We sell home appliances in North America and have no small cooling unit of our own for renters, who can't alter the building. We need a window room air conditioner, in one piece, for a bedroom of about 14 m².

1. Cooling of 1.47 kW (5,000 BTU/h) with 35 °C outdoors.
2. It fits sash windows with clear openings 533 to 889 mm wide. The sash lifts at least 350 mm and comes down on the unit, and the gaps at both sides must be closed.
3. One person lifts it into place: at most 23 kg. At most 450 mm deep overall.
4. It runs from a 115 V, 60 Hz NEMA 5-15 outlet, with the leakage breaker that room air conditioners need. At most 5 A, so that it can share a 15 A circuit.
5. At least 200 m³/h of room air, and a lower speed for the night.
6. No drain hose, and no water indoors.
7. The user can choose off, fan only or cooling, each at two speeds, and a room temperature. Settings survive a power cut.
8. The air filter comes out for washing without tools.
9. The outdoor part stands ten summers of rain and sun, and the side closures hold in gusts of 20 m/s.
10. No opening admits a 12.5 mm finger probe.
11. 200,000 units a year, at a factory cost of at most US$95.

## Design

The window sets the shape, so I start there. The sash carries the top of the unit and the sill carries its weight. With refrigerant it will weigh about 21 kg, or 208 N. Most of it hangs outdoors, so the unit wants to tip out and the sash stops it. If I put the whole weight at the compressor's axis, 138 mm behind the window line, and the sash 300 mm above the sill, the sash pushes back with 208 × 138 / 300 = 96 N. I take 100 N for the top rail. Nothing locks the sash yet, and if someone lifts it, the unit can fall. A telescopic stay must brace it against the top of the window frame, without screws. Its range must still be worked out: a sash that lifts only 350 mm leaves 50 mm above it, and the brief doesn't say how much a taller window leaves.

**Closing 533 and 889 mm with one cabinet**

A cabinet 424 mm wide leaves 54 mm a side in the narrowest window and 232 mm in the widest. A rigid filler would need five telescoping leaves to do that. A pleated curtain does it in one piece: eight pleats fold into about 45 mm and hold 265 mm of material. Each curtain hangs between the cabinet's side and a moulded frame, whose legs slide in a steel rail on top and a channel under the pan. The frames travel 178 mm. The heads of the rail's screws stop them at both ends, and two screws in the channel also stop the lower legs at the widest setting. There the legs still sit 34 mm deep in the rail and 28 mm in the channel. That is short, so each frame has an eye for a screw into the sash. Renters can't drill it, so a clamp, still to be worked out, must replace the screw. A 20 m/s gust is 240 Pa, or about 15 N on an open curtain.

**Two air streams in 450 mm**

Room air must enter and leave by the same face. An axial fan would need a separate duct to turn the air round; a forward-curved blower turns it inside its own scroll. So the evaporator stands low behind the intake, the blower behind it, and a duct carries the air out over the top. The wheel is 150 mm across and 66 mm wide. At 1,500 rpm its rim runs at 11.8 m/s, and with a flow coefficient of 0.17 it moves 0.17 × π × 0.15 × 0.066 × 11.8 = 0.062 m³/s, about 225 m³/h. At 1,220 rpm that falls to 183.

A motor for each fan would allow separate speeds. But a second one like this adds 1.8 kg, which takes the unit to the 23 kg limit, and 64 mm if it stands in line, which takes the depth to about 467 mm. It also costs money. One double-shaft motor on a 1.5 mm steel bulkhead turns both fans. Behind the bulkhead a 216 mm propeller runs in a 222 mm throat and pushes outdoor air through the condenser. The shroud's roof runs on over the condenser's fins, so that warm air isn't drawn back to the fan.

**The sealed circuit**

Both coils use 7 mm copper tube at 21 mm pitch in two staggered rows, so one hole pattern and one return bend serve both. The evaporator's face is 285 × 168 mm (0.048 m²) and the condenser's 330 × 252 mm (0.083 m²). R-410A can reach 38 bar. The strainer's barrel, 16 × 0.8 mm, is loaded harder than any tube: 3.8 × 16 / (2 × 0.8) = 38 MPa. Safety standards test at three times the pressure, which makes 114 MPa, and soft copper breaks at about 200.

The cost aim decides three things here. A 1.1 mm capillary, about a metre long, does the work of an expansion valve. The tubes are smooth, and the aluminium fins are plain, at 1.5 mm pitch. The last two cost cooling, as the check shows. The rotary compressor floats on three rubber grommets that stand 1.25 mm clear of their studs and 1 mm under the washers, and the discharge tube has a loop to take up its movement.

**Water**

A pump could lift the condensate out, but it is one more motor to pay for. Instead the tray under the evaporator drains through a gutter to the rear of the pan, where a ring on the propeller throws the water on the hot condenser. I estimate 0.63 L/h, which takes 0.63 × 2.43 MJ / 3,600 s = 0.43 kW from the condenser as it evaporates. The ring clears the sump by 5.5 mm. The overflow's lower edge lies 2 mm above the ring's lowest point, so the ring dips before water spills outdoors, up to about 2° of outward lean.

**Controls**

An electronic board needs a supply, relays and memory to survive a power cut. A rotary switch with five detents and a capillary thermostat stay where they are set, and cost less. They sit in a steel box at the lower left, with the dual capacitor. The user pulls the filter out sideways by its lip.

**Making it**

At 200,000 a year a US$100,000 tool adds 50 cents a unit in its first year, so each piece can have its own. The pan is drawn, with a 10 mm corner radius, and the holes in its walls are pierced afterwards. The wrapper is one stamped sheet with lanced louvres. Rail and channel are roll formed, so each keeps one section. These are galvanised steel, powder coated against the rain. The front is ABS V0 with 2.5 mm walls. Its grilles open along the pull, and side cores form the filter's slot and the openings for screws and catches. The frames are ASA, which stands sunlight better than ABS, and the curtains are extruded TPE. The scroll is bead foam, which gives thick, light walls round the wheel. Compressor, motor, switch, thermostat, capacitor, cord and fasteners are bought.

**Order of assembly**

Channel and studs are welded to the pan. Compressor, drain tray and the two coils with their tubes go in from above, and the joints are brazed. Bulkhead, motor, scroll, blower, shroud, propeller and control box are built up aside. The propeller goes on after the shroud, because its ring is wider than the throat. This unit is lowered between the coils and screwed fast. Cord, wrapper, front, knobs and filter follow. The rail goes on, the frames slide in from the sides, and only then do the rail's screws go in, because their heads are the stops.

**Check against the brief**

1. Cooling: missed. I estimate 1.25 kW, within about 10%, still to be tested. Slit fins alone would gain about 4%. Coming near 1.47 kW takes slit fins, grooved tube and a larger compressor together. So all three must go in, and if they still fall short, a third row in the coils, for which 450 − 404 = 46 mm of depth is left. At a power factor of 0.95, still to be measured, 5 A leaves the compressor at most 0.95 × 5 × 115 − 65 = 481 W; the resulting cooling, mass and cost must be worked out. The unit shouldn't carry the rating before a calorimeter test.
2. Windows: the width is met only on paper, without play: the frames span exactly 533 to 889 mm. To give play, the frames' lugs and the outer stops must move outward and the legs become shorter, by amounts still to be worked out from the parts' tolerances, or windows at either limit may not fit. The hold is missed, because nothing locks the sash until the stay is worked out. The frames hang 1.3 mm above the sill. A self-adhesive foam strip in the box, 20 × 2 mm and 0.5 m long, closes that slit: the user sets the frames to the window's width and sticks it under their lower edges, beside the channel, before the unit goes in. Like the window, the strip is left out of the model. From the channel's underside to the frames' eyes it is 316 mm high, under the 350 mm sash opening.
3. Mass: to be worked out with the changes of point 1. With the present compressor and coils it is 20.9 kg dry and about 21.2 kg charged, which leaves 1.8 kg for them. Depth: met, 404 mm from knobs to rear screw heads.
4. Supply: the plug meets it. With the present compressor the current is (440 + 65) / (0.95 × 115) = 4.6 A of the 5 A allowed, by the ratings and the power factor of point 1; to be tested on a hot day.
5. Airflow: 225 m³/h calculated, with a lower speed; to be tested.
6. Water: no hose. The unit must sit level or lean outward, because about 0.7° of inward lean brings the water to the cord clamp's screw hole in the pan's front wall. A user won't notice so small a lean, so that hole must move up. To be tested in humid air.
7. Controls: met. After a stop the pressures need about three minutes to level, and nothing delays a restart except the compressor's overload protector. Repeated early restarts must be tested; if the protector or the compressor suffers, a delay relay must go into the compressor's lead.
8. Filter: met.
9. Ten summers and gusts: to be tested, above all the curtain's snap on its frame. In a renter's window the hold in gusts is missed, because no screw holds the frames there. How a clamp can grip sashes of different thickness without marking them must be worked out.
10. Openings: met. Where the cord leaves, the front is open at the back under the pan, and a gap of about 20 mm would lead up to the face of the control box. So the shelf under the filter runs on to the front's left cheek and closes that gap, with a notch 11 mm wide for the cord. Elsewhere the louvre windows are 11.5 mm high, the gaps beside the condenser 11 mm wide, and the discharge slots about 10 mm.
11. Cost: not costed; the sum must be set against US$95 before release. One motor, the capillary, mechanical controls and the slinger ring serve it; point 1 will add to it.

**Sash, side frames, cooling and refrigerant: not ready for release**

The stay, the frames' clamps and the changes for more cooling aren't in the model that follows. All hold up its release: without the stay the unit can fall, without the others it misses the brief.

US rules also bar its sale as drawn. New room air conditioners there may not use R-410A since 2025, so the circuit must be worked out anew for a permitted refrigerant such as R-32. And 3.41 × 1,250 / 505 = 8.4 BTU/Wh is under the federal minimum, which is 11.0 and from May 2026 13.1. At 1.47 kW the latter allows 3.41 × 1,470 / 13.1 = 383 W in all. With the present fan motor that leaves the compressor 383 − 65 = 318 W, not the 481 W of point 1, so the new one must also be far more efficient.

design.py (build123d, millimetres) builds the pieces and their assembly, and ends with product, the parts list, where each made piece names the folder of its shop programs. Its other words: bodies: what moves as one, the first standing still; joins: how the copies of a body hold; joints: a tree, each at 0 in the pose drawn; holds_by: the pair that keeps a setting, or hand, or load; stops: copies that meet at the end of a range; cables: drawn only; order: each copy with the way it comes from, and how far; show: about six seconds of the product at work; stands: false if it is held, hung or bolted down; mounted: what a wall, door or bench holds; comes_out: pulls right out; slings: cloth or cord fast to two bodies; in_place: wound, tied or threaded where it sits; yearly: how many are made in a year; spec: the ratings, loads, sizes and flows of such a product. Part 1 of 2:

FILE: design.py
"""Window room air conditioner for 115 V, with two knobs and two sliding curtains. It cools by about 1.25 kW, short of the 1.47 kW asked for."""
from math import cos, radians, sin, tan

from build123d import *


# A pair of numbers is a span from ... to. The front's face lies at y = 0.
WALL, RIB, PLAY, GAP, TIGHT, NIP = 2.5, 1.4, 0.3, 0.8, 0.08, 0.5
DRAFT, DEEP_DRAFT, RIB_DRAFT = 1.5, 1, 0.6
STEEL, BAND, RELIEF = 1, 0.8, 1.5
SCREW_D, SCREW_L, HEAD_D, PILOT, CLEAR = 4.2, 9.5, 8, 3.2, 4.8
LEFT, RIGHT, FORE, AFT, DOWN, UP = (-1, 0, 0), (1, 0, 0), (0, -1, 0), (0, 1, 0), (0, 0, -1), (0, 0, 1)
FACING = Rot(90, 0, 0)  # turns a round piece's axis toward the room

# Front
FRONT_W, FRONT_H, EDGE_R, SHOULDER_Z, SHOULDER_R, BROW_Z = 451, 306, 12, 286, 35, 293
CHIN_W, CHIN_H, CHIN_R, CHIN_BEVEL = 449, 17, 11, 6
FRONT_D, BROW_D, CHIN_Y = 45, 20, 8
SEAM_Z, SEAM_D = 210.5, 0.8
OUTLET_W, OUTLET_Z, OUTLET_R, OUTLET_D, REVEAL = 421, (221, 278), 5, 4, 3
VANE_H, VANE_ZS, VANE_D, DIVIDER_XS = 5.5, (233.5, 249, 264.5), 15, (-126, -42, 42, 126)
BAR_X, SLOT_X, INTAKE_Z, GROUPS, SLOTS = (-134, 215.5), (-126, 209), 23, 6, 4
WIDE_BAR, THIN_BAR, SLOT_H, BAR_RISE, BAR_SLOPE = 5.7, 3.5, 3.2, 1.5, 20
SLOT_PITCH, GROUP_PITCH = THIN_BAR + SLOT_H, WIDE_BAR + (SLOTS - 1) * THIN_BAR + SLOTS * SLOT_H
PANEL_X, PANEL_Z, PANEL_R, PANEL_D, TICK_D = (-215.5, -140.5), (23.5, 200.5), 6, 1.5, 0.6
KNOB_X, SELECTOR_Z, THERMOSTAT_Z, KNOB_D, DISH_D, GRIP_W = -178, 151.5, 73.5, 43, 32, 6
MARKS, MARK_R = {0: 2.4, 45: 3.6, 90: 2.4, 135: 3.6, 180: 2.4}, 24.5  # selector: angle and size of each mark, all as dots
SCALE, SCALE_R = ((225, 176), (163, 128), (118, 79), (70, 32), (24, -11), (-16, -45)), 23  # thermostat: six arcs
SCALE_W = (1.8, 2.6, 3, 3.7, 5, 6.3, 7.3)  # the arcs widen toward cold
KNOB_Y, KNOB_H, DISH_H, GRIP_H = 0.5, 8, 3.5, 12.5
STEM_D, STEM_L, LINER_L, LINER_T = 12, 15, 12, 0.4
CHEEK_X, EAR_Y, EAR_END, EAR_W, EAR_Z = (211.7, 214.5), 53, 62, 24, 90
CATCH_Y, CATCH_Z, CATCH_W, CATCH_ANGLE = (49, 55), 250, 8, 12
FILTER_X, FILTER_Y, FILTER_Z = (-131, 224), (16, 18), (28.5, 210.5)
FILTER_BAR, FILTER_PANES, RUNNER_Z, MESH = 6, (4, 2), 36, 0.3

# Cabinet
CAB_W, CAB_TOP, PAN_Z = 424, 303, 30
CAB_Y, CAB_FOOT, CAB_R, LIP_W, LIP_Z = (35, 384), 36, 4, 410, 281
LOUVRE_Y, LOUVRE_Z, LOUVRE_PITCH, LOUVRES = 250, 84, 14, 15
LOUVRE_L, LOUVRE_H, LOUVRE_ANGLE = 110, 8.5, 55
VENT_XS, VENT_Y, VENT_W, VENT_L, VENT_PITCH, VENTS = (-90, 90), 240, 6, 84, 11, 13
PAN_Y, PAN_RIM, PAN_R, PAN_EDGE_R, PAN_SCREW_Z = (24, 388), 55, 10, 4, 48
SUMP_X, SUMP_Y, SUMP_D, OVERFLOW_X, OVERFLOW_Z = (-30, 110), (262, 342), 2.5, 40, 41
SIDE_SCREW_YS, TOP_SCREW_XS, LIP_SCREW_Z = (100, 265, 360), (-180, 180), 289
SIDE, PAN_X, FLOOR, REAR = CAB_W / 2, CAB_W / 2 - STEEL, PAN_Z + STEEL, PAN_Y[1] - STEEL

# Window kit
RAIL_TOP, FRAME_X, FRAME_Z = 334, 273.5, (20, 327)
OPENING_X, OPENING_Z, STEP_X, STEP_Z = 245.5, (29, 308), 267.5, 318
EYE_X, EYE_Z, EYE_R, EYE_D = 252, 328.5, 7.3, 4.5
BEAD_X, BEAD_Z, BEAD_W, BEAD_H = 265.5, (26, 317), 2.6, 0.8
FRAME_Y, FRAME_T, FRAME_D, RAIL_FOOT, SILL_L, SILL_FOOT = 112, 3, 22, 36, 412, 14
WINDOWS = (533, 889)  # narrowest and widest opening
SLIDE = [w / 2 - FRAME_X for w in WINDOWS]
RAIL_SCREW_Y, LUG_T = 28, 4
RAIL_SCREW_XS = [s * (SLIDE[1] - SLIDE[0] + HEAD_D + LUG_T) for s in (-1, 0, 1)]  # their heads stop the frames
STOP_D, STOP_L, STOP_PILOT, STOP_Z = 2.9, 6.5, 2.2, 24.8  # two screws in the sill channel stop the lower legs
STOP_XS = [s * (RAIL_SCREW_XS[2] - (HEAD_D - STOP_D) / 2 + 0.1) for s in (-1, 1)]
PLEAT_PITCH, PLEATS, WAVE_PITCH, WAVE_H, WAVES = 6, 8, 3.7, 1.7, 2
PLEAT_Y, PLEAT_D, PLEAT_FOLD, HEM, HEM_Y = 4.5, 17, 2.8, 1.2, 32
CURTAIN_Z, CURTAIN_H, CURTAIN_SCREWS, LEDGE_Z, LEDGE_D = 171, 285, (-85, 0, 85), (26.2, 28.2), 14
BATTEN_L, BATTEN_W, BATTEN_R = 256, 14, 2
SPINE_X, SPINE_Z, SPINE_T, SPINE_H, BARB_Y, BARB = 265, (32, 300), 1.8, 8, 8, 0.6  # the frame's rib that the curtain snaps on

# Coils: two staggered rows of 7 mm tube
TUBE_D, TUBE_WALL, TUBE_PITCH, FOIL, STUB, LAP = 7, 0.45, 21, 0.1, 10, 6
ROW_PITCH = TUBE_PITCH * cos(radians(30))  # wide enough for a return bend from row to row
FIN_PITCH = 1.5  # plain fins in place of louvred ones, so the coils give less than the rating
COIL_END, FLANGE_X, COIL_SCREW = 180, 200, 12
EVAP_X, EVAP_Y, EVAP_Z, EVAP_TUBES = -105, 31, 42, 8
COND_X, COND_Y, COND_Z, COND_TUBES = -150, 345, FLOOR, 12

# Compressor and tubing
COMP_X, COMP_Y, COMP_Z = -135, 250, 45
COMP_D, COMP_H, FOOT_R, FOOT_T = 96, 195, 65, 3
MOUNT_H, MOUNT_NECK, STUD_L, STUD_FLANGE, WASHER_T = 24, 16, 35, (8, 1.5), 1.6
MOUNT_BORE, MOUNT_GAP = 10.5, 1  # each grommet stands clear of its stud and washer, so that the compressor floats
SUCTION_PORT, DISCHARGE_PORT, TERMINALS = Vector(48, -48, 175), Vector(-15, 22, 213), Vector(-18, -16, 208)
LINE_D, LINE_WALL, SUCTION_D, BEND_R = 6, 0.5, 8, 16
RISER_X, RISER_Y, SUCTION_TOP, SLEEVE_Z = -137, 187, 270, (80, 245)
LOOP_Y, LOOP_Z, STRAINER_X, STRAINER_Z = (288, 330), (150, 288), -191, (136, 196)
CAPILLARY_D, CAPILLARY_BORE, CAPILLARY_R = 2.5, 1.1, 6
CAPILLARY_XS, CAPILLARY_Y, CAPILLARY_Z = (-128, -147), 179, 90
WINDING_Y, WINDING_R, WINDING_PITCH, WINDINGS = 225, 20, 3, 4

# Air system
FAN_X, FAN_Z = 40, 150
SHAFT_D, SHAFT_FLAT, HUB_D, HUB_L, CLAMP_W = 8, 7, 14, 24, 8
BULKHEAD_Y, BULKHEAD_T, BULKHEAD_FLANGE, BULKHEAD_SCREW_Y = 170, 1.5, 20, 182
BULKHEAD_BACK, NOTCH_X, NOTCH_Z = BULKHEAD_Y + BULKHEAD_T, (-143, -123), 66
MOTOR_D, MOTOR_Y, MOTOR_FOOT_R, MOTOR_FOOT_T, MOTOR_LEADS = 92, (10, 74), 61, 2, Vector(-52, 24, 0)
BLOWER_Y, BLOWER_D, BLOWER_EYE, BLOWER_W = 157, 150, 124, 66
BLOWER_DISH, BLADES, BLADE_T, BAND_W = 20, 36, 2.4, 6
PROP_Y, PROP_D, PROP_W, PROP_BLADES = 334, 216, 36, 5
CUP_D, SLINGER_D, SLINGER_H = 70, 232, 7
PROP_SECTIONS = ((20, -14, 14, 3.6), (110, -38, 58, 2.4))  # radius, trailing edge, leading edge, thickness
SHROUD_Y, SHROUD_X, SHROUD_TOP, ORIFICE_D, ORIFICE_L = 288, (-84, 176), 286, 222, 24
PLATE_Y, PLATE_X, INLET_D, BELL_L = 85, -108, 112, 7
DUCT_X, DUCT_Z, DUCT_WALL, PLENUM_X, PLENUM_Z = 209.5, (211, 300.5), 3.4, (-58, 168), (242, 291)
SCROLL_X, SCROLL_TOP, SCROLL_BACK, PEG_D, PEGS = (-70, 180), 301, 10, 16, ((-30, 235), (125, 235), (40, 60))
PLATE_POST_L, SHROUD_POST_L = BULKHEAD_Y - PLATE_Y - WALL, SHROUD_Y - BULKHEAD_BACK
SCROLL_D, SHROUD_D = PLATE_POST_L + NIP, COND_Y - GAP - SHROUD_Y  # the plate presses the scroll on the bulkhead
BULKHEAD_TAPE, DUCT_TAPE = 1.5, 3.2  # foam, drawn free; the wrapper squeezes it by about 30%
TAPE_W, TAPE_Y, TAPE_Z = 10, 40, (PAN_RIM, 297)
GUIDE_R, GUIDE_ANGLE, GUIDE_LEAN, GUIDE_L, GUIDE_T = 118, 55, 125, 50, 9
SPIRAL = ((110, 84), (180, 93), (270, 108), (360, 128))  # angle and radius, from the cut-off to the plenum
PLATE_POSTS, SHROUD_POSTS = ((-85, 50), (-85, 196), (193, 70), (193, 196)), ((-62, 266), (158, 266), (158, 54))
TRAY_X, TRAY_Y, TRAY_WALL, GUTTER_X, GUTTER_END = (-143, 203), (27.6, PLATE_Y - GAP), 2, 185, 178

# Controls
BOX_X, BOX_Y, BOX_Z, BOX_FLANGE = (-210, -146), 20, (PAN_RIM + 1, 208), 20
BOX_SCREWS = [(-158, z) for z in (72, 160)]
SPINDLE_D, SPINDLE_FLAT, CONTROL_SCREWS, CONTROL_W, CONTROL_D = 6, 4.6, (-14, 14), 40, 26  # 6 mm D-shaft
SELECTOR_TABS, THERMOSTAT_TABS, CAPACITOR_TABS, TAB_L = (-13.5, -4.5, 4.5, 13.5), (-9, 9), (-14, 0, 14), 8
CAN_D, CAN_H, CAN_Y = 50, 90, 118
STRAP_Z, STRAP_W, STRAP_T, STRAP_NIP, STRAP_SCREW = 105, 16, 0.7, 0.4, 36
CORD_X, CORD_Z, CORD_D, RELIEF_D, EARTH_Y, EARTH_Z = -158, 112, 7, 13, 58, 125
GROMMET_X, GROMMET_Z, GROMMET_D = -184, 188, 20
PLUG_AT, PLUG_L, PLUG_W = Vector(-90, 75, 13), 75, 40  # the cord is drawn short
WIRE_D, TAG_L, TOOTHED_T, DRIP_R, MOTOR_SAG = 2.2, 14, 0.5, 12, 48
SENSOR_D, SENSOR_Y, SENSOR_HOLE, PHIAL_D, PHIAL_L = 2, 29, 6.4, 4, 50
CLIP_L, CLIP_T, CLIP_FIN = 14, 1.2, 60
CLEAT_Z, CLEAT_SCREW, CLEAT_T = 42, 10, 1
CORD_NOTCH_W, CORD_NOTCH_Y = 11, 14  # in the front's lower shelf, too narrow for a finger
CAN_X = BOX_X[1] - STEEL - CAN_D / 2


def polar(r, angle, centre=(0, 0)):
    return centre[0] + r * cos(radians(angle)), centre[1] + r * sin(radians(angle))


def about(middle, width):
    return middle - width / 2, middle + width / 2


def inset(span, by):
    return span[0] + by, span[1] - by


def tube_holes(count):
    """Tube centres (y, z) in a fin: up the front row, then up the rear row."""
    return [((row + 0.5) * ROW_PITCH, (k + 0.25 + row / 2) * TUBE_PITCH) for row in (0, 1) for k in range(count)]


EVAP, COND, COMP = Vector(EVAP_X, EVAP_Y, EVAP_Z), Vector(COND_X, COND_Y, COND_Z), Vector(COMP_X, COMP_Y, COMP_Z)
EVAP_ENDS = [EVAP + (-STEEL - STUB, y, z) for y, z in tube_holes(EVAP_TUBES)]
COND_ENDS = [COND + (-STEEL - STUB, y, z) for y, z in tube_holes(COND_TUBES)]
EVAP_FINS, COND_FINS = int((COIL_END - EVAP_X) / FIN_PITCH), int((COIL_END - COND_X) / FIN_PITCH)
# Tube ends that a return bend links. The evaporator changes rows at its top, the condenser at its bottom.
EVAP_LINKS = [(k, k + 1) for k in range(1, 2 * EVAP_TUBES - 1, 2) if k != EVAP_TUBES - 1] + [(EVAP_TUBES - 1, 2 * EVAP_TUBES - 1)]
COND_LINKS = [(k, k + 1) for k in range(1, 2 * COND_TUBES - 1, 2) if k != COND_TUBES - 1] + [(0, COND_TUBES)]
EVAP_IN, EVAP_OUT, COND_IN, COND_OUT = EVAP_ENDS[0], EVAP_ENDS[EVAP_TUBES], COND_ENDS[-1], COND_ENDS[COND_TUBES - 1]
EVAP_SCREW_XS, COND_SCREW_XS = inset((EVAP_X, COIL_END), -COIL_SCREW), inset((COND_X, COIL_END), -COIL_SCREW)
CLIP = Vector(EVAP_X + CLIP_FIN * FIN_PITCH - (FIN_PITCH - FOIL) / 2, EVAP_ENDS[1].Y, EVAP_ENDS[1].Z)
CLEAT = Vector(CORD_X, PAN_Y[0] - CORD_D / 2 - CLEAT_T, CLEAT_Z)
FEET = [polar(FOOT_R, a, (COMP_X, COMP_Y)) for a in (0, 120, 240)]
MOTOR_FEET = [polar(MOTOR_FOOT_R, a, (FAN_X, FAN_Z)) for a in (90, 210, 330)]


def route(start, *moves):
    """Corners of a run from start; each move gives the coordinates that change."""
    corners = [Vector(start)]
    for move in moves:
        corners.append(Vector(*(move.get(axis, old) for axis, old in zip("xyz", corners[-1]))))
    return corners


HOT, COLD = COMP + DISCHARGE_PORT, COMP + SUCTION_PORT
DISCHARGE = route(COND_IN + (LAP, 0, 0), dict(x=STRAINER_X), dict(y=LOOP_Y[1]), dict(z=LOOP_Z[0]), dict(y=LOOP_Y[0]),
                  dict(z=LOOP_Z[1]), dict(x=HOT.X, y=HOT.Y), dict(z=HOT.Z - LAP))
LIQUID = route(COND_OUT + (LAP, 0, 0), dict(x=STRAINER_X), dict(z=STRAINER_Z[1] - LAP))
SUCTION = route(EVAP_OUT + (LAP, 0, 0), dict(x=RISER_X), dict(y=RISER_Y), dict(z=SUCTION_TOP), dict(x=COLD.X, y=COLD.Y), dict(z=COLD.Z - LAP))
# Both ends of the capillary reach past their joints, so that the braze can't close them
CAPILLARY = route(EVAP_IN + (2 * LAP, 0, 0), dict(x=CAPILLARY_XS[0]), dict(y=CAPILLARY_Y), dict(x=CAPILLARY_XS[1]), dict(z=CAPILLARY_Z),
                  dict(x=STRAINER_X - WINDINGS * WINDING_PITCH), dict(y=WINDING_Y))
CAPILLARY_TAIL = route((STRAINER_X, WINDING_Y, CAPILLARY_Z), dict(y=COND_OUT.Y), dict(z=STRAINER_Z[0] + 2 * LAP))

# Sheet-metal screws by what they fasten: the point under each head, and the way the head faces
SCREWS = {
    "evaporator": [((x, PAN_Y[0], PAN_SCREW_Z), FORE) for x in EVAP_SCREW_XS],
    "condenser": [((x, PAN_Y[1], PAN_SCREW_Z), AFT) for x in COND_SCREW_XS],
    "motor": [((x, BULKHEAD_BACK + MOTOR_FOOT_T, z), AFT) for x, z in MOTOR_FEET],
    "plate": [((x, BULKHEAD_Y - WALL, z), FORE) for x, z in PLATE_POSTS],
    "shroud": [((x, BULKHEAD_BACK + WALL, z), AFT) for x, z in SHROUD_POSTS],
    "strap": [((BOX_X[1] - STEEL - STRAP_T, CAN_Y + s * STRAP_SCREW, STRAP_Z), LEFT) for s in (-1, 1)],
    "box": [((x, BULKHEAD_BACK, z), AFT) for x, z in BOX_SCREWS],
    "bulkhead": [((s * PAN_X, BULKHEAD_SCREW_Y, PAN_SCREW_Z), (s, 0, 0)) for s in (-1, 1)],
    "cord": [((CORD_X + CLEAT_SCREW, PAN_Y[0] - 2 * CLEAT_T, CLEAT_Z), FORE)],
    "wrapper": [((s * SIDE, y, PAN_SCREW_Z), (s, 0, 0)) for s in (-1, 1) for y in SIDE_SCREW_YS]
    + [((x, PAN_Y[1], LIP_SCREW_Z), AFT) for x in COND_SCREW_XS],
    "top": [((x, BULKHEAD_SCREW_Y, CAB_TOP), UP) for x in TOP_SCREW_XS],
    "front": [((s * (CHEEK_X[1] - 0.5), EAR_Y, EAR_Z), (s, 0, 0)) for s in (-1, 1)],
    "rail": [((x, FRAME_Y + RAIL_SCREW_Y, CAB_TOP + STEEL), UP) for x in RAIL_SCREW_XS],  # the middle tip sinks into the scroll's foam
    "curtains": [((s * (SIDE + HEM + STEEL), FRAME_Y + HEM_Y, CURTAIN_Z + z), (s, 0, 0)) for s in (-1, 1) for z in CURTAIN_SCREWS],
}
SCREW_LIST = [(what, at, way) for what, screws in SCREWS.items() for at, way in screws]
BONDED = ("bulkhead", "top")  # toothed washers under these heads bite through the coat, and earth pan and wrapper
BOND_LIST = [(what, at, way) for what, at, way in SCREW_LIST if what in BONDED]


# ---- Features that several pieces share

def across(y):
    """Sketch plane at depth y, seen from the room. A positive extrusion comes toward the room."""
    return Plane.XZ.offset(-y)


def rect(us, vs, r=0, mode=Mode.ADD):
    """Sketches a rectangle over two spans."""
    size = abs(us[1] - us[0]), abs(vs[1] - vs[0])
    with Locations((sum(us) / 2, sum(vs) / 2)):
        return RectangleRounded(*size, r, mode=mode) if r else Rectangle(*size, mode=mode)


def pierce(plane, points, d, reach=3):
    """Round holes through the wall that lies at the plane."""
    with Locations(plane), Locations(*points):
        Cylinder(d / 2, 2 * reach, mode=Mode.SUBTRACT)


def rod(d, zs, mode=Mode.ADD):
    with Locations((0, 0, sum(zs) / 2)):
        Cylinder(d / 2, zs[1] - zs[0], mode=mode)


def block(xs, ys, zs, taper=0):
    """A block or rib over three spans; with taper it thins from ys[0] toward ys[1]."""
    with BuildPart() as part:
        with BuildSketch():
            rect(xs, about(0, zs[1] - zs[0]))
        extrude(amount=abs(ys[1] - ys[0]), taper=taper)
    return Plane((0, ys[0], sum(zs) / 2), RIGHT, (0, ys[1] - ys[0], 0)) * part.part


def turned(*profile):
    """A profile of (radius, z) revolved about z."""
    with BuildPart() as part:
        with BuildSketch(Plane.XZ):
            Polygon(*profile, align=None)
        revolve()
    return part.part


def flatted(d, flat, zs, taper=0):
    with BuildPart() as part:
        with BuildSketch(Plane.XY.offset(zs[0])):
            Circle(d / 2)
            rect((flat - d / 2, d), (-d, d), mode=Mode.SUBTRACT)
        extrude(amount=zs[1] - zs[0], taper=taper)
    return part.part


def folded(plane, span, corners, t, r=None):
    """Sheet of thickness t folded through the corners of its middle line, over a span along the plane's normal."""
    with BuildPart() as part:
        with BuildSketch(plane.offset(span[0])):
            with BuildLine():
                FilletPolyline(*corners, radius=(r or t) + t / 2)
            trace(line_width=t)
        extrude(amount=span[1] - span[0])
    return part.part


def post(length, d):
    """Outside and inside of a hollow spacer that stands on z = 0, with a screw through its floor."""
    tip, top = 7.5, length + WALL
    return (turned((0, 0), (tip, 0), (d / 2, length), (0, length)),
            turned((0, 0), (CLEAR / 2, 0), (CLEAR / 2, WALL), (tip - 2, WALL), (d / 2 - 2, top), (0, top)))


def tubing(path, d, wall):
    with BuildPart() as part:
        with BuildSketch(Plane.YZ):
            Circle(d / 2)
            Circle(d / 2 - wall, mode=Mode.SUBTRACT)
        sweep(path=path)
    return part.part


def bent_tube(corners, d, wall):
    with BuildLine() as path:
        FilletPolyline([p - corners[0] for p in corners], radius=BEND_R)
    return tubing(path.wire(), d, wall)


def u_tube(leg, d, wall):
    with BuildLine(Plane.XZ) as path:
        Line((0, 0), (leg, 0))
        TangentArc((leg, 0), (leg, TUBE_PITCH), tangent=(leg, 0))
        Line((leg, TUBE_PITCH), (0, TUBE_PITCH))
    return tubing(path.wire(), d, wall)

# ---- Front

def front_body(wall):
    """The front's outer form, less a wall all round."""
    half, lean = FRONT_W / 2, FRONT_D * tan(radians(RIB_DRAFT))
    peak = (CAB_W - half, 2 * FRONT_H - SHOULDER_Z)
    with BuildPart() as chin:
        with BuildSketch(across(FRONT_D)):
            rect(about(0, CHIN_W - 2 * wall), (wall, 3 * CHIN_H), CHIN_R - wall)
        extrude(amount=FRONT_D - CHIN_Y - wall, taper=DRAFT)
        with BuildSketch():  # bevelled ends
            x = CHIN_W / 2 - CHIN_BEVEL - CHIN_Y - 1.4 * wall
            Polygon((-x, 0), (x, 0), (x + 2 * FRONT_D, 2 * FRONT_D), (-x - 2 * FRONT_D, 2 * FRONT_D), align=None)
        extrude(amount=FRONT_H, both=True, mode=Mode.INTERSECT)
    with BuildPart() as body:
        with BuildSketch(across(FRONT_D)) as outline:
            Polygon((-half, 0), (half, 0), (half, SHOULDER_Z), peak, (-peak[0], peak[1]), (-half, SHOULDER_Z), align=None)
            fillet(outline.vertices().group_by(Axis.Y)[1], SHOULDER_R)
            offset(amount=-wall)
        extrude(amount=FRONT_D - wall, taper=DRAFT)
        fillet([e for e in body.edges().group_by(Axis.Y)[0] if abs(e.center().X) > 1], EDGE_R - wall)
        with BuildSketch(Plane.YZ):
            Polygon((-2 * WALL, CHIN_H), (2 * FRONT_D, CHIN_H - 2 * lean), (2 * FRONT_D, FRONT_H + lean), (BROW_D, FRONT_H - lean / 2),
                    (-2 * WALL, BROW_Z - 2 * WALL * (FRONT_H - BROW_Z) / BROW_D), align=None)
            offset(amount=-wall)
        extrude(amount=FRONT_W, both=True, mode=Mode.INTERSECT)
        add(chin.part)
    return body.part


def front_room():
    """The hollow of the front; the wall steps in behind the outlet and the control panel."""
    with BuildPart() as room:
        add(front_body(WALL))
        add(block(about(0, sum(CHEEK_X)), (0, OUTLET_D), inset(OUTLET_Z, -2), DRAFT), mode=Mode.SUBTRACT)
        add(block(inset(PANEL_X, -WALL), (0, WALL + PANEL_D), inset(PANEL_Z, -WALL), DRAFT), mode=Mode.SUBTRACT)
    return room.part

def side_openings(s, out=FRONT_W / 2):
    """Screw hole and catch window in the ears of side s, and on the right the filter's slot."""
    with BuildPart() as part:
        with BuildSketch(Plane.YZ.offset(s * (CHEEK_X[0] - 0.5))):
            with Locations((EAR_Y, EAR_Z)):
                Circle(CLEAR / 2)
            rect(inset(CATCH_Y, -PLAY), about(CATCH_Z, CATCH_W + 2))
            if s > 0:
                rect((FILTER_Y[0] - PLAY, PAN_Y[0] + PLAY), inset(FILTER_Z, -PLAY))
        extrude(amount=s * (out - CHEEK_X[0] + 1), taper=-DRAFT)
        if s > 0:  # a notch for the finger that pulls the filter
            with BuildSketch(Plane.YZ.offset(out + 0.5)), Locations((PAN_Y[0], sum(FILTER_Z) / 2)):
                SlotOverall(40, 22, rotation=90)
            extrude(amount=CHEEK_X[1] + 3 - out, taper=DRAFT)
    return part.part


def make_front():
    shelf_y, bar_zs = (WALL / 2, PAN_Y[0] - PLAY), [INTAKE_Z + g * GROUP_PITCH for g in range(GROUPS + 1)]
    slot_zs = [z + WIDE_BAR + k * SLOT_PITCH for z in bar_zs[:-1] for k in range(SLOTS)]
    with BuildPart() as inner:  # cheeks that embrace the wrapper, and the shelves that guide the filter
        add(block(CHEEK_X, (WALL / 2, EAR_END), (0, SHOULDER_Z), RIB_DRAFT))
        mirror(about=Plane.YZ)
        add(block(about(0, sum(CHEEK_X)), shelf_y, (DUCT_Z[0], DUCT_Z[0] + 2), RIB_DRAFT))
        # The lower shelf also keeps fingers from the control box; its notch lets the cord through
        add(block(about(0, sum(CHEEK_X)), shelf_y, (FILTER_Z[0] - 2.5, FILTER_Z[0] - 0.5), RIB_DRAFT))
        add(block(about(CORD_X, CORD_NOTCH_W), (PAN_Y[0], CORD_NOTCH_Y), (FILTER_Z[0] - 4, FILTER_Z[0] + 1), DRAFT), mode=Mode.SUBTRACT)
        ears = [block(about(0, FRONT_W), (FRONT_D, EAR_END), about(z, EAR_W), 5) for z in (EAR_Z, CATCH_Z)]
        add(front_body(WALL / 2) + ears, mode=Mode.INTERSECT)
    with BuildPart() as seam:
        x, flare = FRONT_W / 2, FRONT_D * tan(radians(DRAFT))
        with BuildLine(Plane.XY.offset(SEAM_Z)):
            path = FilletPolyline((-x - flare, 2 * FRONT_D), (flare - x, 0), (x - flare, 0), (x + flare, 2 * FRONT_D), radius=EDGE_R + SEAM_D / 2)
        with BuildSketch(Plane(path @ 0, x_dir=UP, z_dir=path % 0)):
            RegularPolygon(SEAM_D, 4)
        sweep()
    with BuildPart() as outlet:
        for y, by in ((0, 0), (OUTLET_D, REVEAL)):
            with BuildSketch(across(y)):
                rect(about(0, OUTLET_W - 2 * by), (OUTLET_Z[0] + by, OUTLET_Z[1] - by / 10), OUTLET_R)
        loft()
        add([block(about(0, OUTLET_W), (OUTLET_D, 0), about(z, VANE_H), DRAFT) for z in VANE_ZS], mode=Mode.SUBTRACT)
        add([block(about(x, WALL), (OUTLET_D, 0), inset(OUTLET_Z, -1), DRAFT) for x in DIVIDER_XS], mode=Mode.SUBTRACT)
    with BuildPart() as front:
        add(front_body(0))
        add([front_room(), seam.part], mode=Mode.SUBTRACT)
        add(inner.part)
        add([side_openings(-1), side_openings(1)], mode=Mode.SUBTRACT)
        # Sunk control panel, with the marks of both dials engraved
        with BuildSketch(across(0)):
            rect(PANEL_X, PANEL_Z, PANEL_R)
        extrude(amount=-PANEL_D, taper=40, mode=Mode.SUBTRACT)
        with BuildSketch(across(PANEL_D)):
            for angle, d in MARKS.items():
                with Locations(polar(MARK_R, angle, (KNOB_X, SELECTOR_Z))):
                    Circle(d / 2)
            for (a, b), wa, wb in zip(SCALE, SCALE_W, SCALE_W[1:]):
                stations = ((a, wa), ((a + b) / 2, (wa + wb) / 2), (b, wb))
                with BuildLine():
                    near = ThreePointArc([polar(SCALE_R, angle, (KNOB_X, THERMOSTAT_Z)) for angle, _ in stations])
                    far = ThreePointArc([polar(SCALE_R + w, angle, (KNOB_X, THERMOSTAT_Z)) for angle, w in stations])
                    Line(near @ 0, far @ 0)
                    Line(near @ 1, far @ 1)
                make_face()
        extrude(amount=-TICK_D, taper=50, mode=Mode.SUBTRACT)
        pierce(across(WALL), [(KNOB_X, SELECTOR_Z), (KNOB_X, THERMOSTAT_Z)], STEM_D + 3)
        # Raised bars, every fourth one wide, with the intake's slots between them
        bars = [(z, z + WIDE_BAR) for z in bar_zs] + [(z - THIN_BAR, z) for k, z in enumerate(slot_zs) if k % SLOTS]
        add([block(inset(BAR_X, -1), (1, -BAR_RISE), inset(zs, -1), BAR_SLOPE) for zs in bars])
        add([outlet.part] + [block(SLOT_X, (-BAR_RISE, WALL), (z, z + SLOT_H), DRAFT) for z in slot_zs], mode=Mode.SUBTRACT)
        # Vanes behind the outlet, ribs behind the intake and the filter's stop
        add([block(about(0, sum(CHEEK_X)), (OUTLET_D, VANE_D), about(z, 2), RIB_DRAFT) for z in VANE_ZS]
            + [block(about(x, RIB), (OUTLET_D, VANE_D), OUTLET_Z, RIB_DRAFT) for x in DIVIDER_XS]
            + [block(about(x, RIB), (WALL, FILTER_Y[0] - PLAY), inset(FILTER_Z, -1.5), RIB_DRAFT) for x in DIVIDER_XS[1:]]
            + [block((FILTER_X[0] - RIB, FILTER_X[0] + 0.1), (WALL, BOX_Y + 1), inset(FILTER_Z, -1.5), RIB_DRAFT)])
    return front.part


def knob_bore(wall, depth, taper=RIB_DRAFT):
    return flatted(SPINDLE_D + 2 * wall, SPINDLE_FLAT + 2 * wall, (-STEM_L, depth - STEM_L), taper)


def make_knob():
    r, dish, wall = KNOB_D / 2, DISH_D / 2, 2
    with BuildPart() as grip:
        with BuildSketch(Plane.XZ):
            with BuildLine():
                Polyline((0, GRIP_H), (0, DISH_H - 1), (dish / 2, DISH_H - 1), (dish, KNOB_H - 1), (r - 2, KNOB_H - 1), (r - 2.2, KNOB_H + 1))
                TangentArc((0, GRIP_H), (r - 2.2, KNOB_H + 1), tangent=(1, 0))
            make_face()
        revolve()
        with BuildSketch():
            Rectangle(GRIP_W + 0.5, KNOB_D)
        extrude(amount=GRIP_H + 1, taper=DRAFT, mode=Mode.INTERSECT)
    with BuildPart() as knob:
        with BuildSketch(Plane.XZ):  # skirt, rim and the dish that the fingers reach into
            with BuildLine():
                Polyline((dish / 3, DISH_H), (0, DISH_H), (0, DISH_H - wall), (dish / 3, DISH_H - wall))
                TangentArc((dish / 3, DISH_H), (dish, KNOB_H), tangent=(1, 0))
                FilletPolyline((dish, KNOB_H), (r - 0.4, KNOB_H), (r, 0), radius=2)
                Polyline((r, 0), (r - wall, 0), (r - wall - 0.4, KNOB_H - wall), (dish + 1, KNOB_H - wall))
                TangentArc((dish / 3, DISH_H - wall), (dish + 1, KNOB_H - wall), tangent=(1, 0))
            make_face()
        revolve()
        add(grip.part)
        with BuildSketch(Plane.XY.offset(wall)):  # stem for a 6 mm D-shaft and its spring clip
            Circle(STEM_D / 2)
        extrude(amount=-wall - STEM_L, taper=DRAFT)
        add([knob_bore(LINER_T - TIGHT / 2, LINER_L), knob_bore(LINER_T / 2, STEM_L + KNOB_Y)], mode=Mode.SUBTRACT)
        with BuildSketch():  # cores in the grip
            for ys in ((-dish, -STEM_D / 2 - 0.3), about(0, 4.5), (STEM_D / 2 + 0.3, dish)):
                rect(about(0, 2.8), ys)
        extrude(amount=KNOB_H + 0.5, taper=DEEP_DRAFT, mode=Mode.SUBTRACT)
    return knob.part


def make_knob_clip():  # its barbs and its tongue on the flat are left off
    return knob_bore(LINER_T, LINER_L) - knob_bore(-TIGHT / 2, LINER_L, taper=0)


def filter_field():
    return (FILTER_X[0] + FILTER_BAR, SLOT_X[1]), (RUNNER_Z + FILTER_BAR, FILTER_Z[1] - 2 * FILTER_BAR)


def make_filter_frame():
    (xs, zs), t, depth = filter_field(), FILTER_Y[1] - FILTER_Y[0], PAN_Y[0] - GAP - FILTER_Y[0]
    wide, high = (xs[1] - xs[0]) / FILTER_PANES[0], (zs[1] - zs[0]) / FILTER_PANES[1]
    with BuildPart() as frame:
        with BuildSketch(across(0)):
            rect(FILTER_X, FILTER_Z, 2)
            with Locations((sum(xs) / 2, sum(zs) / 2)), GridLocations(wide, high, *FILTER_PANES):
                RectangleRounded(wide - 3, high - 3, 3, mode=Mode.SUBTRACT)
        extrude(amount=-t)
        with BuildSketch(across(t)):  # two runners, a lip that closes the cheek's slot, and a lip to pull by
            runners = RUNNER_Z, FILTER_Z[1] - 3
            rect(inset(FILTER_X, 0.5), runners)
            for gap in ((FILTER_X[0], SIDE), (SIDE + RIB, FILTER_X[1] - 0.5 - RIB)):
                rect(gap, inset(runners, RIB), mode=Mode.SUBTRACT)
        extrude(amount=t - depth, taper=DRAFT)
    return frame.part


def make_filter_mesh():  # an open weave, drawn as a sheet
    xs, zs = filter_field()
    with BuildPart() as mesh:
        with BuildSketch(across(0)):
            rect(inset(xs, -3), inset(zs, -3), 2)
        extrude(amount=-MESH)
    return mesh.part


# ---- Cabinet and window kit

def pan_body(wall, height=PAN_RIM - PAN_Z):
    """The pan's outer form with the slinger's sump, less a wall."""
    with BuildPart() as body:
        with BuildSketch(Plane.XY.offset(wall)):
            rect(about(0, 2 * (PAN_X - wall)), inset(PAN_Y, wall), PAN_R - wall)
        extrude(amount=height - wall)
        fillet(body.edges().group_by(Axis.Z)[0], PAN_EDGE_R - wall)
        with BuildSketch(Plane.XY.offset(wall)):
            rect(inset(SUMP_X, wall / 6), inset(SUMP_Y, wall / 6), 20)
        extrude(amount=-SUMP_D, taper=70)
    return body.part


def make_base_pan():
    z = PAN_SCREW_Z - PAN_Z
    with BuildPart() as pan:
        add(pan_body(0))
        add(pan_body(STEEL), mode=Mode.SUBTRACT)
        for s in (-1, 1):
            pierce(Plane.YZ.offset(s * PAN_X), [(y, z) for y in SIDE_SCREW_YS], PILOT)
            pierce(Plane.YZ.offset(s * PAN_X), [(BULKHEAD_SCREW_Y, z)], CLEAR)
        pierce(across(PAN_Y[0]), [(x, z) for x in EVAP_SCREW_XS], CLEAR)
        pierce(across(PAN_Y[0]), [(CORD_X + CLEAT_SCREW, CLEAT_Z - PAN_Z)], PILOT)
        pierce(across(PAN_Y[1]), [(x, z) for x in COND_SCREW_XS], CLEAR)
        pierce(across(PAN_Y[1]), [(OVERFLOW_X, OVERFLOW_Z - PAN_Z)], 10)
    return pan.part


def lanced(width, length, angle):
    """Window and tab of a tongue that is cut free on three sides and bent outward about x."""
    root = (0, -STEEL / 2)
    with BuildPart() as window:
        with BuildSketch():
            rect(about(0, width + 2 * RELIEF), (-RELIEF, length + RELIEF), 0.5)
        extrude(amount=-STEEL)
    return window.part, folded(Plane.YZ, about(0, width), [(-RELIEF, root[1]), root, polar(length, angle, root)], STEEL)


def make_wrapper():
    x, z, y = SIDE - STEEL / 2, CAB_TOP - STEEL / 2, REAR + STEEL / 2
    top = Plane.XY.offset(CAB_TOP)
    louvres = [Plane((s * SIDE, LOUVRE_Y, LOUVRE_Z + k * LOUVRE_PITCH), (0, -s, 0), (s, 0, 0)) for s in (-1, 1) for k in range(LOUVRES)]
    catches = [Plane((s * SIDE, CATCH_Y[0], CATCH_Z), (0, 0, -s), (s, 0, 0)) for s in (-1, 1)]
    with BuildPart() as wrapper:
        add(folded(Plane.XZ, (-CAB_Y[1], -CAB_Y[0]), [(-x, CAB_FOOT), (-x, z), (x, z), (x, CAB_FOOT)], STEEL, CAB_R - STEEL))
        add(folded(Plane.YZ, about(0, LIP_W), [(CAB_Y[1], z), (y, z), (y, LIP_Z)], STEEL))
        pierce(Plane.YZ, [(at, PAN_SCREW_Z) for at in SIDE_SCREW_YS], CLEAR, CAB_W)
        pierce(Plane.YZ, [(EAR_Y, EAR_Z)] + [(FRAME_Y + HEM_Y, CURTAIN_Z + up) for up in CURTAIN_SCREWS], PILOT, CAB_W)
        pierce(top, [(at, BULKHEAD_SCREW_Y) for at in TOP_SCREW_XS], CLEAR)
        pierce(top, [(at, FRAME_Y + RAIL_SCREW_Y) for at in RAIL_SCREW_XS], PILOT)
        pierce(across(REAR), [(at, LIP_SCREW_Z) for at in COND_SCREW_XS], CLEAR)
        with BuildSketch(Plane.YZ):  # room for the bulkhead's screws
            rect(about(BULKHEAD_SCREW_Y, 12), (PAN_Z, PAN_SCREW_Z + 6), 5)
        extrude(amount=CAB_W, both=True, mode=Mode.SUBTRACT)
        with BuildSketch(top):
            with Locations([(at, VENT_Y) for at in VENT_XS]), GridLocations(VENT_PITCH, 0, VENTS, 1):
                SlotOverall(VENT_L, VENT_W, rotation=90)
        extrude(amount=-STEEL, mode=Mode.SUBTRACT)
        for places, (window, tab) in ((catches, lanced(CATCH_W, CATCH_Y[1] - CATCH_Y[0], CATCH_ANGLE)),
                                      (louvres, lanced(LOUVRE_L, LOUVRE_H, LOUVRE_ANGLE))):
            with Locations(places):
                add(window, mode=Mode.SUBTRACT)
                add(tab)
    return wrapper.part


def make_top_rail():
    """The sash closes behind it. Its return lip guides the frames' upper legs."""
    fore, aft, top = -BEAD_H - PLAY - STEEL / 2, FRAME_T + PLAY + STEEL / 2, RAIL_TOP - CAB_TOP - STEEL / 2
    corners = [(RAIL_FOOT, STEEL / 2), (fore, STEEL / 2), (fore, top), (aft, top), (aft, STEP_Z + 2 * PLAY - CAB_TOP)]
    with BuildPart() as rail:
        add(folded(Plane.YZ, about(0, CAB_W), corners, STEEL))
        pierce(Plane.XY, [(x, RAIL_SCREW_Y) for x in RAIL_SCREW_XS], CLEAR)
    return rail.part


def make_sill_channel():  # hooks behind the sill and guides the frames' lower legs
    (fore, aft), top, low = inset((0, FRAME_D), -PLAY - STEEL / 2), -STEEL / 2, FRAME_Z[0] - PLAY - STEEL / 2 - PAN_Z
    corners = [(fore - SILL_FOOT, top), (fore, top), (fore, low), (aft, low), (aft, top), (aft + SILL_FOOT, top)]
    with BuildPart() as channel:
        add(folded(Plane.YZ, about(0, SILL_L), corners, STEEL))
        pierce(across(aft), [(x, STOP_Z - PAN_Z) for x in STOP_XS], STOP_PILOT)
    return channel.part


def spine(x, mode=Mode.ADD):
    """Sketches the barbed rib behind a frame's face."""
    (near, far), tip = about(x, SPINE_T), FRAME_T + SPINE_H
    Polygon((near, FRAME_T), (far, FRAME_T), (far - 0.2, tip), (x - 0.4, tip), (near - BARB, BARB_Y), (near, BARB_Y), align=None, mode=mode)


def make_right_frame():
    tip = PLAY - SLIDE[0]
    with BuildPart() as frame:
        with BuildSketch(across(0)):
            rect((tip, FRAME_X), (FRAME_Z[0], STEP_Z))
            rect((tip, STEP_X), FRAME_Z)
            rect((0, OPENING_X), OPENING_Z, 3, Mode.SUBTRACT)
            with Locations((EYE_X, FRAME_Z[1])):
                Circle(EYE_R)
        extrude(amount=-FRAME_T)
        pierce(across(1), [(EYE_X, EYE_Z)], EYE_D)  # a No. 8 screw into the sash holds the frame where it is set
        with BuildSketch(across(FRAME_T)):  # flange toward sill, jamb and sash, and a stop lug on each leg
            rect((tip, FRAME_X), (FRAME_Z[0], STEP_Z))
            rect((0, FRAME_X - WALL), inset((FRAME_Z[0], STEP_Z), WALL), mode=Mode.SUBTRACT)
        extrude(amount=FRAME_T - FRAME_D, taper=RIB_DRAFT)
        lug = about((HEAD_D + LUG_T) / 2 - SLIDE[0], LUG_T + 2 * (RAIL_SCREW_Y - FRAME_T) * tan(radians(RIB_DRAFT)))
        add(block(lug, (FRAME_T, RAIL_SCREW_Y + 3), (CAB_TOP + STEEL + GAP, STEP_Z - 1), RIB_DRAFT))
        add(block(lug, (FRAME_T, FRAME_D - PLAY), inset((FRAME_Z[0], OPENING_Z[0]), 1), RIB_DRAFT))
        add(block((tip + 1, SPINE_X), (FRAME_T, LEDGE_D), LEDGE_Z, RIB_DRAFT))  # stiffens the lower leg and carries the pleats
        with BuildSketch(Plane.XY.offset(SPINE_Z[0])):
            spine(SPINE_X)
        extrude(amount=SPINE_Z[1] - SPINE_Z[0])
        with BuildSketch(across(0)):  # bead round the face, ending in a wavy grip
            x, z = BEAD_X - BEAD_W / 2, BEAD_Z[1] - BEAD_W / 2
            with BuildLine():
                Polyline((tip + 1, z), (x, z), *[(x - k * WAVE_PITCH, BEAD_Z[0] - k % 2 * WAVE_H) for k in range(2 * WAVES + 1)])
            trace(line_width=BEAD_W)
        extrude(amount=BEAD_H, taper=45)
    return frame.part


def make_left_frame():
    return mirror(make_right_frame(), Plane.YZ)


def make_curtain():
    """Pleated vinyl. Its hem is screwed to the wrapper under a batten, its channel snaps on the frame."""
    folds = [(2 + k * PLEAT_PITCH / 2, PLEAT_Y + (0 if k % 2 else PLEAT_D)) for k in range(2 * PLEATS)]
    (x0, y0), channel, back = folds[0], SPINE_X - SIDE, FRAME_T + SPINE_H + HEM
    folds.append((channel - SPINE_T / 2 - HEM, back - PLEAT_FOLD))  # pulls on the channel's back, so it doesn't open it
    with BuildPart() as curtain:
        with BuildSketch():
            Polygon(*folds, *[(x, y + PLEAT_FOLD) for x, y in reversed(folds)], align=None)
            rect((0, x0), (y0, y0 + PLEAT_FOLD))
            rect((0, HEM), (y0, HEM_Y + BATTEN_W / 2))
            rect(about(channel, SPINE_T + 2 * HEM), (FRAME_T, back))
            spine(channel, Mode.SUBTRACT)
        extrude(amount=CURTAIN_H / 2, both=True)
        pierce(Plane.YZ, [(HEM_Y, z) for z in CURTAIN_SCREWS], CLEAR)
    return curtain.part


def make_curtain_batten():
    with BuildPart() as batten:
        with BuildSketch(Plane.YZ):
            RectangleRounded(BATTEN_W, BATTEN_L, BATTEN_R)
        extrude(amount=STEEL / 2, both=True)
        pierce(Plane.YZ, [(0, z) for z in CURTAIN_SCREWS], CLEAR)
    return batten.part


# ---- Sealed circuit

def fin(count):
    """Its collars space it from the next fin, and lead the heat to the tubes."""
    with BuildPart() as part:
        with BuildSketch(Plane.YZ):
            rect((0, 2 * ROW_PITCH), (0, count * TUBE_PITCH))
        extrude(amount=FOIL)
        with BuildSketch(Plane.YZ), Locations(tube_holes(count)):
            Circle(TUBE_D / 2 + FOIL)
        extrude(amount=FIN_PITCH, taper=RIB_DRAFT)  # drawing thins them toward the tip
        pierce(Plane.YZ, tube_holes(count), TUBE_D)
    return part.part


def make_evaporator_fin():
    return fin(EVAP_TUBES)

def make_condenser_fin():
    return fin(COND_TUBES)


def make_evaporator_plate(s):
    """End plate of side s. It reaches back to the scroll plate, so that little air passes the fins by."""
    x, y = s * STEEL / 2, PAN_Y[0] + 1.5 * STEEL - EVAP_Y
    flange = FLANGE_X - COIL_END if s > 0 else FILTER_X[0] - EVAP_X
    with BuildPart() as plate:
        add(folded(Plane.XY, (0, EVAP_TUBES * TUBE_PITCH), [(flange, y), (x, y), (x, PLATE_Y - GAP - EVAP_Y)], STEEL))
        pierce(Plane.YZ, tube_holes(EVAP_TUBES), TUBE_D)
        pierce(across(y), [(s * COIL_SCREW, PAN_SCREW_Z - EVAP_Z)], PILOT)
    return plate.part


def make_condenser_plate(s):
    """End plate of side s. Its flange closes the cabinet's back beside the fins."""
    x, y = s * STEEL / 2, REAR - STEEL / 2 - COND_Y
    flange = s * FLANGE_X - (COIL_END if s > 0 else COND_X)
    with BuildPart() as plate:
        add(folded(Plane.XY, (PAN_EDGE_R + 1, LIP_SCREW_Z + 7 - COND_Z), [(flange, y), (x, y), (x, 0)], STEEL))
        add(block(about(x, STEEL), (0, 2 * ROW_PITCH), (0, TUBE_PITCH)))
        pierce(Plane.YZ, tube_holes(COND_TUBES), TUBE_D)
        pierce(across(y), [(s * COIL_SCREW, z - COND_Z) for z in (PAN_SCREW_Z, LIP_SCREW_Z)], PILOT)
    return plate.part


def hairpin_leg(start):
    return STUB + COIL_END - start + 2 * STEEL + 2


def make_evaporator_hairpin():
    return u_tube(hairpin_leg(EVAP_X), TUBE_D, TUBE_WALL)


def make_condenser_hairpin():
    return u_tube(hairpin_leg(COND_X), TUBE_D, TUBE_WALL)


def make_return_bend():  # enters the hairpins' bore in place of a belled socket
    return u_tube(-2 * LAP, LINE_D, LINE_WALL)

def make_discharge_tube():
    return bent_tube(DISCHARGE, LINE_D, LINE_WALL)


def make_liquid_tube():
    return bent_tube(LIQUID, LINE_D, LINE_WALL)


def make_suction_tube():
    return bent_tube(SUCTION, SUCTION_D, TUBE_WALL)


def make_capillary():
    head, tail = ([p - CAPILLARY[0] for p in run] for run in (CAPILLARY, CAPILLARY_TAIL))
    turns = [head[-1] + (k * WINDING_PITCH / 2, 0, k % 2 * 2 * WINDING_R) for k in range(2 * WINDINGS + 1)]
    with BuildLine() as path:
        FilletPolyline(head, radius=CAPILLARY_R)
        for k in range(2 * WINDINGS):
            TangentArc(turns[k], turns[k + 1], tangent=FORE if k % 2 else AFT)
        FilletPolyline(tail, radius=CAPILLARY_R)
    return tubing(path.wire(), CAPILLARY_D, (CAPILLARY_D - CAPILLARY_BORE) / 2)


def make_reducer():
    bore = CAPILLARY_D / 2 + 0.05
    return turned((bore, -LAP), (LINE_D / 2, -LAP), (LINE_D / 2, 2), (bore + 0.6, LAP), (bore, LAP))


def make_strainer():
    small, large, h = CAPILLARY_D / 2 + 0.05, LINE_D / 2 + 0.05, STRAINER_Z[1] - STRAINER_Z[0]
    bore = [(small, 0), (small, LAP), (7.2, 16), (7.2, h - 14), (large, h - LAP), (large, h)]
    return turned(*[(r + 0.8, z) for r, z in bore], *reversed(bore))


def make_sleeve():  # its slit is left off
    return turned((SUCTION_D / 2, 0), (8, 0), (8, SLEEVE_Z[1] - SLEEVE_Z[0]), (SUCTION_D / 2, SLEEVE_Z[1] - SLEEVE_Z[0]))


def make_compressor():
    x, y, top = SUCTION_PORT
    accumulator = turned((0, 38), (6, 38), (17, 50), (17, top - 28), (5, top - 16), (5, top), (0, top))
    with BuildPart() as compressor:
        rod(COMP_D, (0, COMP_H))
        fillet(compressor.edges().filter_by(GeomType.CIRCLE), 14)
        rod(COMP_D + 3, about(COMP_H - 30, 4))  # the shell's weld
        with BuildSketch():
            with PolarLocations(FOOT_R / 2, 3):
                SlotCenterToCenter(FOOT_R, 28)
        extrude(amount=FOOT_T)
        pierce(Plane.XY.offset(1), [(fx - COMP_X, fy - COMP_Y) for fx, fy in FEET], MOUNT_NECK)
        with BuildSketch(Plane.XY.offset(COMP_H - 5)):  # cap over terminals and overload
            rect((TERMINALS.X, -TERMINALS.X), about(TERMINALS.Y, 40), 8)
        extrude(amount=30)
        with BuildLine() as elbow:
            FilletPolyline((x, y, 40), (x, y, 20), (0, 0, 20), radius=12)
        with BuildSketch(Plane((x, y, 40))):
            Circle(5)
        sweep(path=elbow.wire())
        with Locations((x, y)):
            add(accumulator)
        with Locations(SUCTION_PORT):
            rod(SUCTION_D + 0.1, (-2 * LAP, 0), Mode.SUBTRACT)
        with Locations((-DISCHARGE_PORT.X, DISCHARGE_PORT.Y, COMP_H)):  # charging tube, pinched and brazed shut
            add(turned((0, -5), (LINE_D / 2, -5), (LINE_D / 2, 20), (1, 28), (0, 28)))
        with Locations(DISCHARGE_PORT):
            rod(LINE_D + 2, (-20, 0))
            rod(LINE_D + 0.1, (-2 * LAP, 0), Mode.SUBTRACT)
    return compressor.part


def make_mount():
    seat, neck, bore, top = COMP_Z - FLOOR, MOUNT_NECK / 2, MOUNT_BORE / 2, MOUNT_H - MOUNT_GAP
    recess = (bore, STUD_FLANGE[1]), STUD_FLANGE, (STUD_FLANGE[0], 0)
    return turned(*recess, (13, 0), (12, seat), (neck, seat), (neck, seat + FOOT_T), (10, seat + FOOT_T), (8.5, top), (bore, top))


def make_stud():
    r, t = STUD_FLANGE
    return turned((0, 0), (r, 0), (r, t), (4, t), (4, MOUNT_H), (3, MOUNT_H), (3, STUD_L), (0, STUD_L))


def make_washer(bore, d, t):
    return turned((bore / 2, 0), (d / 2, 0), (d / 2, t), (bore / 2, t))


def make_nut(d, flats, h, collar=0):
    with BuildPart() as nut:
        with BuildSketch():
            RegularPolygon(flats / 2, 6, major_radius=False)
        extrude(amount=h)
        rod(flats - 0.6, (0, h + collar))
        rod(d, (0, h + collar), Mode.SUBTRACT)
    return nut.part


def make_screw(d, length, head, point=0.5, tip=3, head_d=HEAD_D):
    with BuildPart() as screw:
        add(turned((0, -length), (tip / 2, -length), (d / 2, point - length), (d / 2, 0), (head_d / 2, 0), (head_d / 2, head), (0, head)))
        fillet(screw.edges().sort_by(Axis.Z)[-1], head / 2)
        with BuildSketch(Plane.XY.offset(head)):
            Rectangle(head_d / 2, 1)
            Rectangle(1, head_d / 2)
        extrude(amount=-head_d / 4, mode=Mode.SUBTRACT)
    return screw.part


# ---- Air system

def make_bulkhead():
    """Stiff enough that the motor would rock on it only well above the fans' speed."""
    y = BULKHEAD_T / 2
    x, top = PAN_X - STEEL - y, CAB_TOP - STEEL - y
    screw = BULKHEAD_SCREW_Y - BULKHEAD_Y
    with BuildPart() as bulkhead:
        add(folded(Plane.XY, (FLOOR + PAN_EDGE_R, top - CAB_R), [(-x, BULKHEAD_FLANGE), (-x, y), (x, y), (x, BULKHEAD_FLANGE)], BULKHEAD_T))
        add(folded(Plane.YZ, about(0, 2 * (x - PAN_EDGE_R)), [(y, FLOOR), (y, top), (BULKHEAD_FLANGE, top)], BULKHEAD_T))
        with BuildSketch(across(0)):  # notches over the tubes and the gutter
            rect(NOTCH_X, (0, NOTCH_Z), 4)
            rect(inset((GUTTER_X, TRAY_X[1]), -PLAY), (0, EVAP_Z + 1), 1)
        extrude(amount=-BULKHEAD_T, mode=Mode.SUBTRACT)
        pierce(across(0), [(FAN_X, FAN_Z), *PEGS], PEG_D)
        pierce(across(0), [(GROMMET_X, GROMMET_Z)], GROMMET_D)
        pierce(across(0), [*MOTOR_FEET, *PLATE_POSTS, *SHROUD_POSTS], PILOT)
        pierce(across(0), BOX_SCREWS, CLEAR)
        pierce(Plane.XY.offset(top), [(at, screw) for at in TOP_SCREW_XS], PILOT)
        pierce(Plane.YZ, [(screw, PAN_SCREW_Z)], PILOT, SIDE)
    return bulkhead.part


def make_tube_seal():  # the knife slits from its holes to its edge are left off
    """Foam that closes the bulkhead's notch, and grips the suction tube and the capillary."""
    with BuildPart() as seal:
        with BuildSketch(across(0)):
            rect((BOX_X[1] + 0.5, NOTCH_X[1] + 8), (FLOOR, NOTCH_Z + 8), 1)
        extrude(amount=2)
        pierce(across(0), [(RISER_X, EVAP_OUT.Z)], SUCTION_D - 2 * NIP)
        pierce(across(0), [(CAPILLARY_XS[0], EVAP_IN.Z)], CAPILLARY_D - NIP)
    return seal.part


def make_bulkhead_seal():
    return block(about(0, BULKHEAD_TAPE), about(0, TAPE_W), TAPE_Z)


def make_duct_seal():
    """Keeps the cold air from running back round the duct to the intake."""
    sink = (PLATE_Y - TAPE_Y) * tan(radians(DEEP_DRAFT))
    x, z = DUCT_X - sink + DUCT_TAPE / 2, DUCT_Z[1] - sink + DUCT_TAPE / 2
    return folded(Plane.XZ, about(0, TAPE_W), [(-x, DUCT_Z[0]), (-x, z), (x, z), (x, DUCT_Z[0])], DUCT_TAPE, 2 - sink)


def make_motor():
    with BuildPart() as motor:
        with BuildSketch(across(MOTOR_Y[0])):
            Circle(MOTOR_D / 2)
        extrude(amount=MOTOR_Y[0] - MOTOR_Y[1])
        fillet(motor.edges().filter_by(GeomType.CIRCLE), 8)
        for xs, depth in (((MOTOR_D / 2 - 2, MOTOR_FOOT_R + 8), MOTOR_FOOT_T), (about(MOTOR_D / 2, 4), 35)):
            with BuildSketch(across(0)):  # three legs and their feet
                with PolarLocations(0, 3, 90):
                    rect(xs, about(0, 18))
            extrude(amount=-depth)
        add(block((MOTOR_LEADS.X, 0), about(MOTOR_LEADS.Y, 10), about(0, 20)))
        pierce(across(0), [(x - FAN_X, z - FAN_Z) for x, z in MOTOR_FEET], CLEAR)
        pierce(across(0), [(0, 0)], SHAFT_D + 0.1, MOTOR_Y[1])
    return motor.part


def make_motor_shaft():
    """8 mm, with a flat at each end; each hub seats on the shoulder of its flat."""
    fore, aft = BULKHEAD_Y - BLOWER_Y + BLOWER_DISH, BULKHEAD_Y - PROP_Y + PROP_W
    with BuildPart() as shaft:
        add(flatted(SHAFT_D, SHAFT_FLAT, (aft - HUB_L - 2, fore + HUB_L + 2)))
        rod(SHAFT_D, (aft, fore))
    return shaft.part


def hub(seat, s):
    """A fan's hub from its seat, pointing up or down by s, slit so that the clamp squeezes it on the shaft."""
    zs = sorted((seat, seat + s * HUB_L))
    add(turned((0, seat), (HUB_D / 2 + 0.3, seat), (HUB_D / 2, seat + s * (HUB_L - CLAMP_W)), (HUB_D / 2, seat + s * HUB_L), (0, seat + s * HUB_L)))
    add(flatted(SHAFT_D - TIGHT, SHAFT_FLAT - TIGHT, zs), mode=Mode.SUBTRACT)
    with Locations((0, 0, seat + s * HUB_L)):
        Wedge(2, 12, 2 * HUB_D, 0.3, 0, 1.7, 2 * HUB_D, rotation=(-90 * s, 0, 0), align=(Align.CENTER, Align.MIN, Align.CENTER), mode=Mode.SUBTRACT)
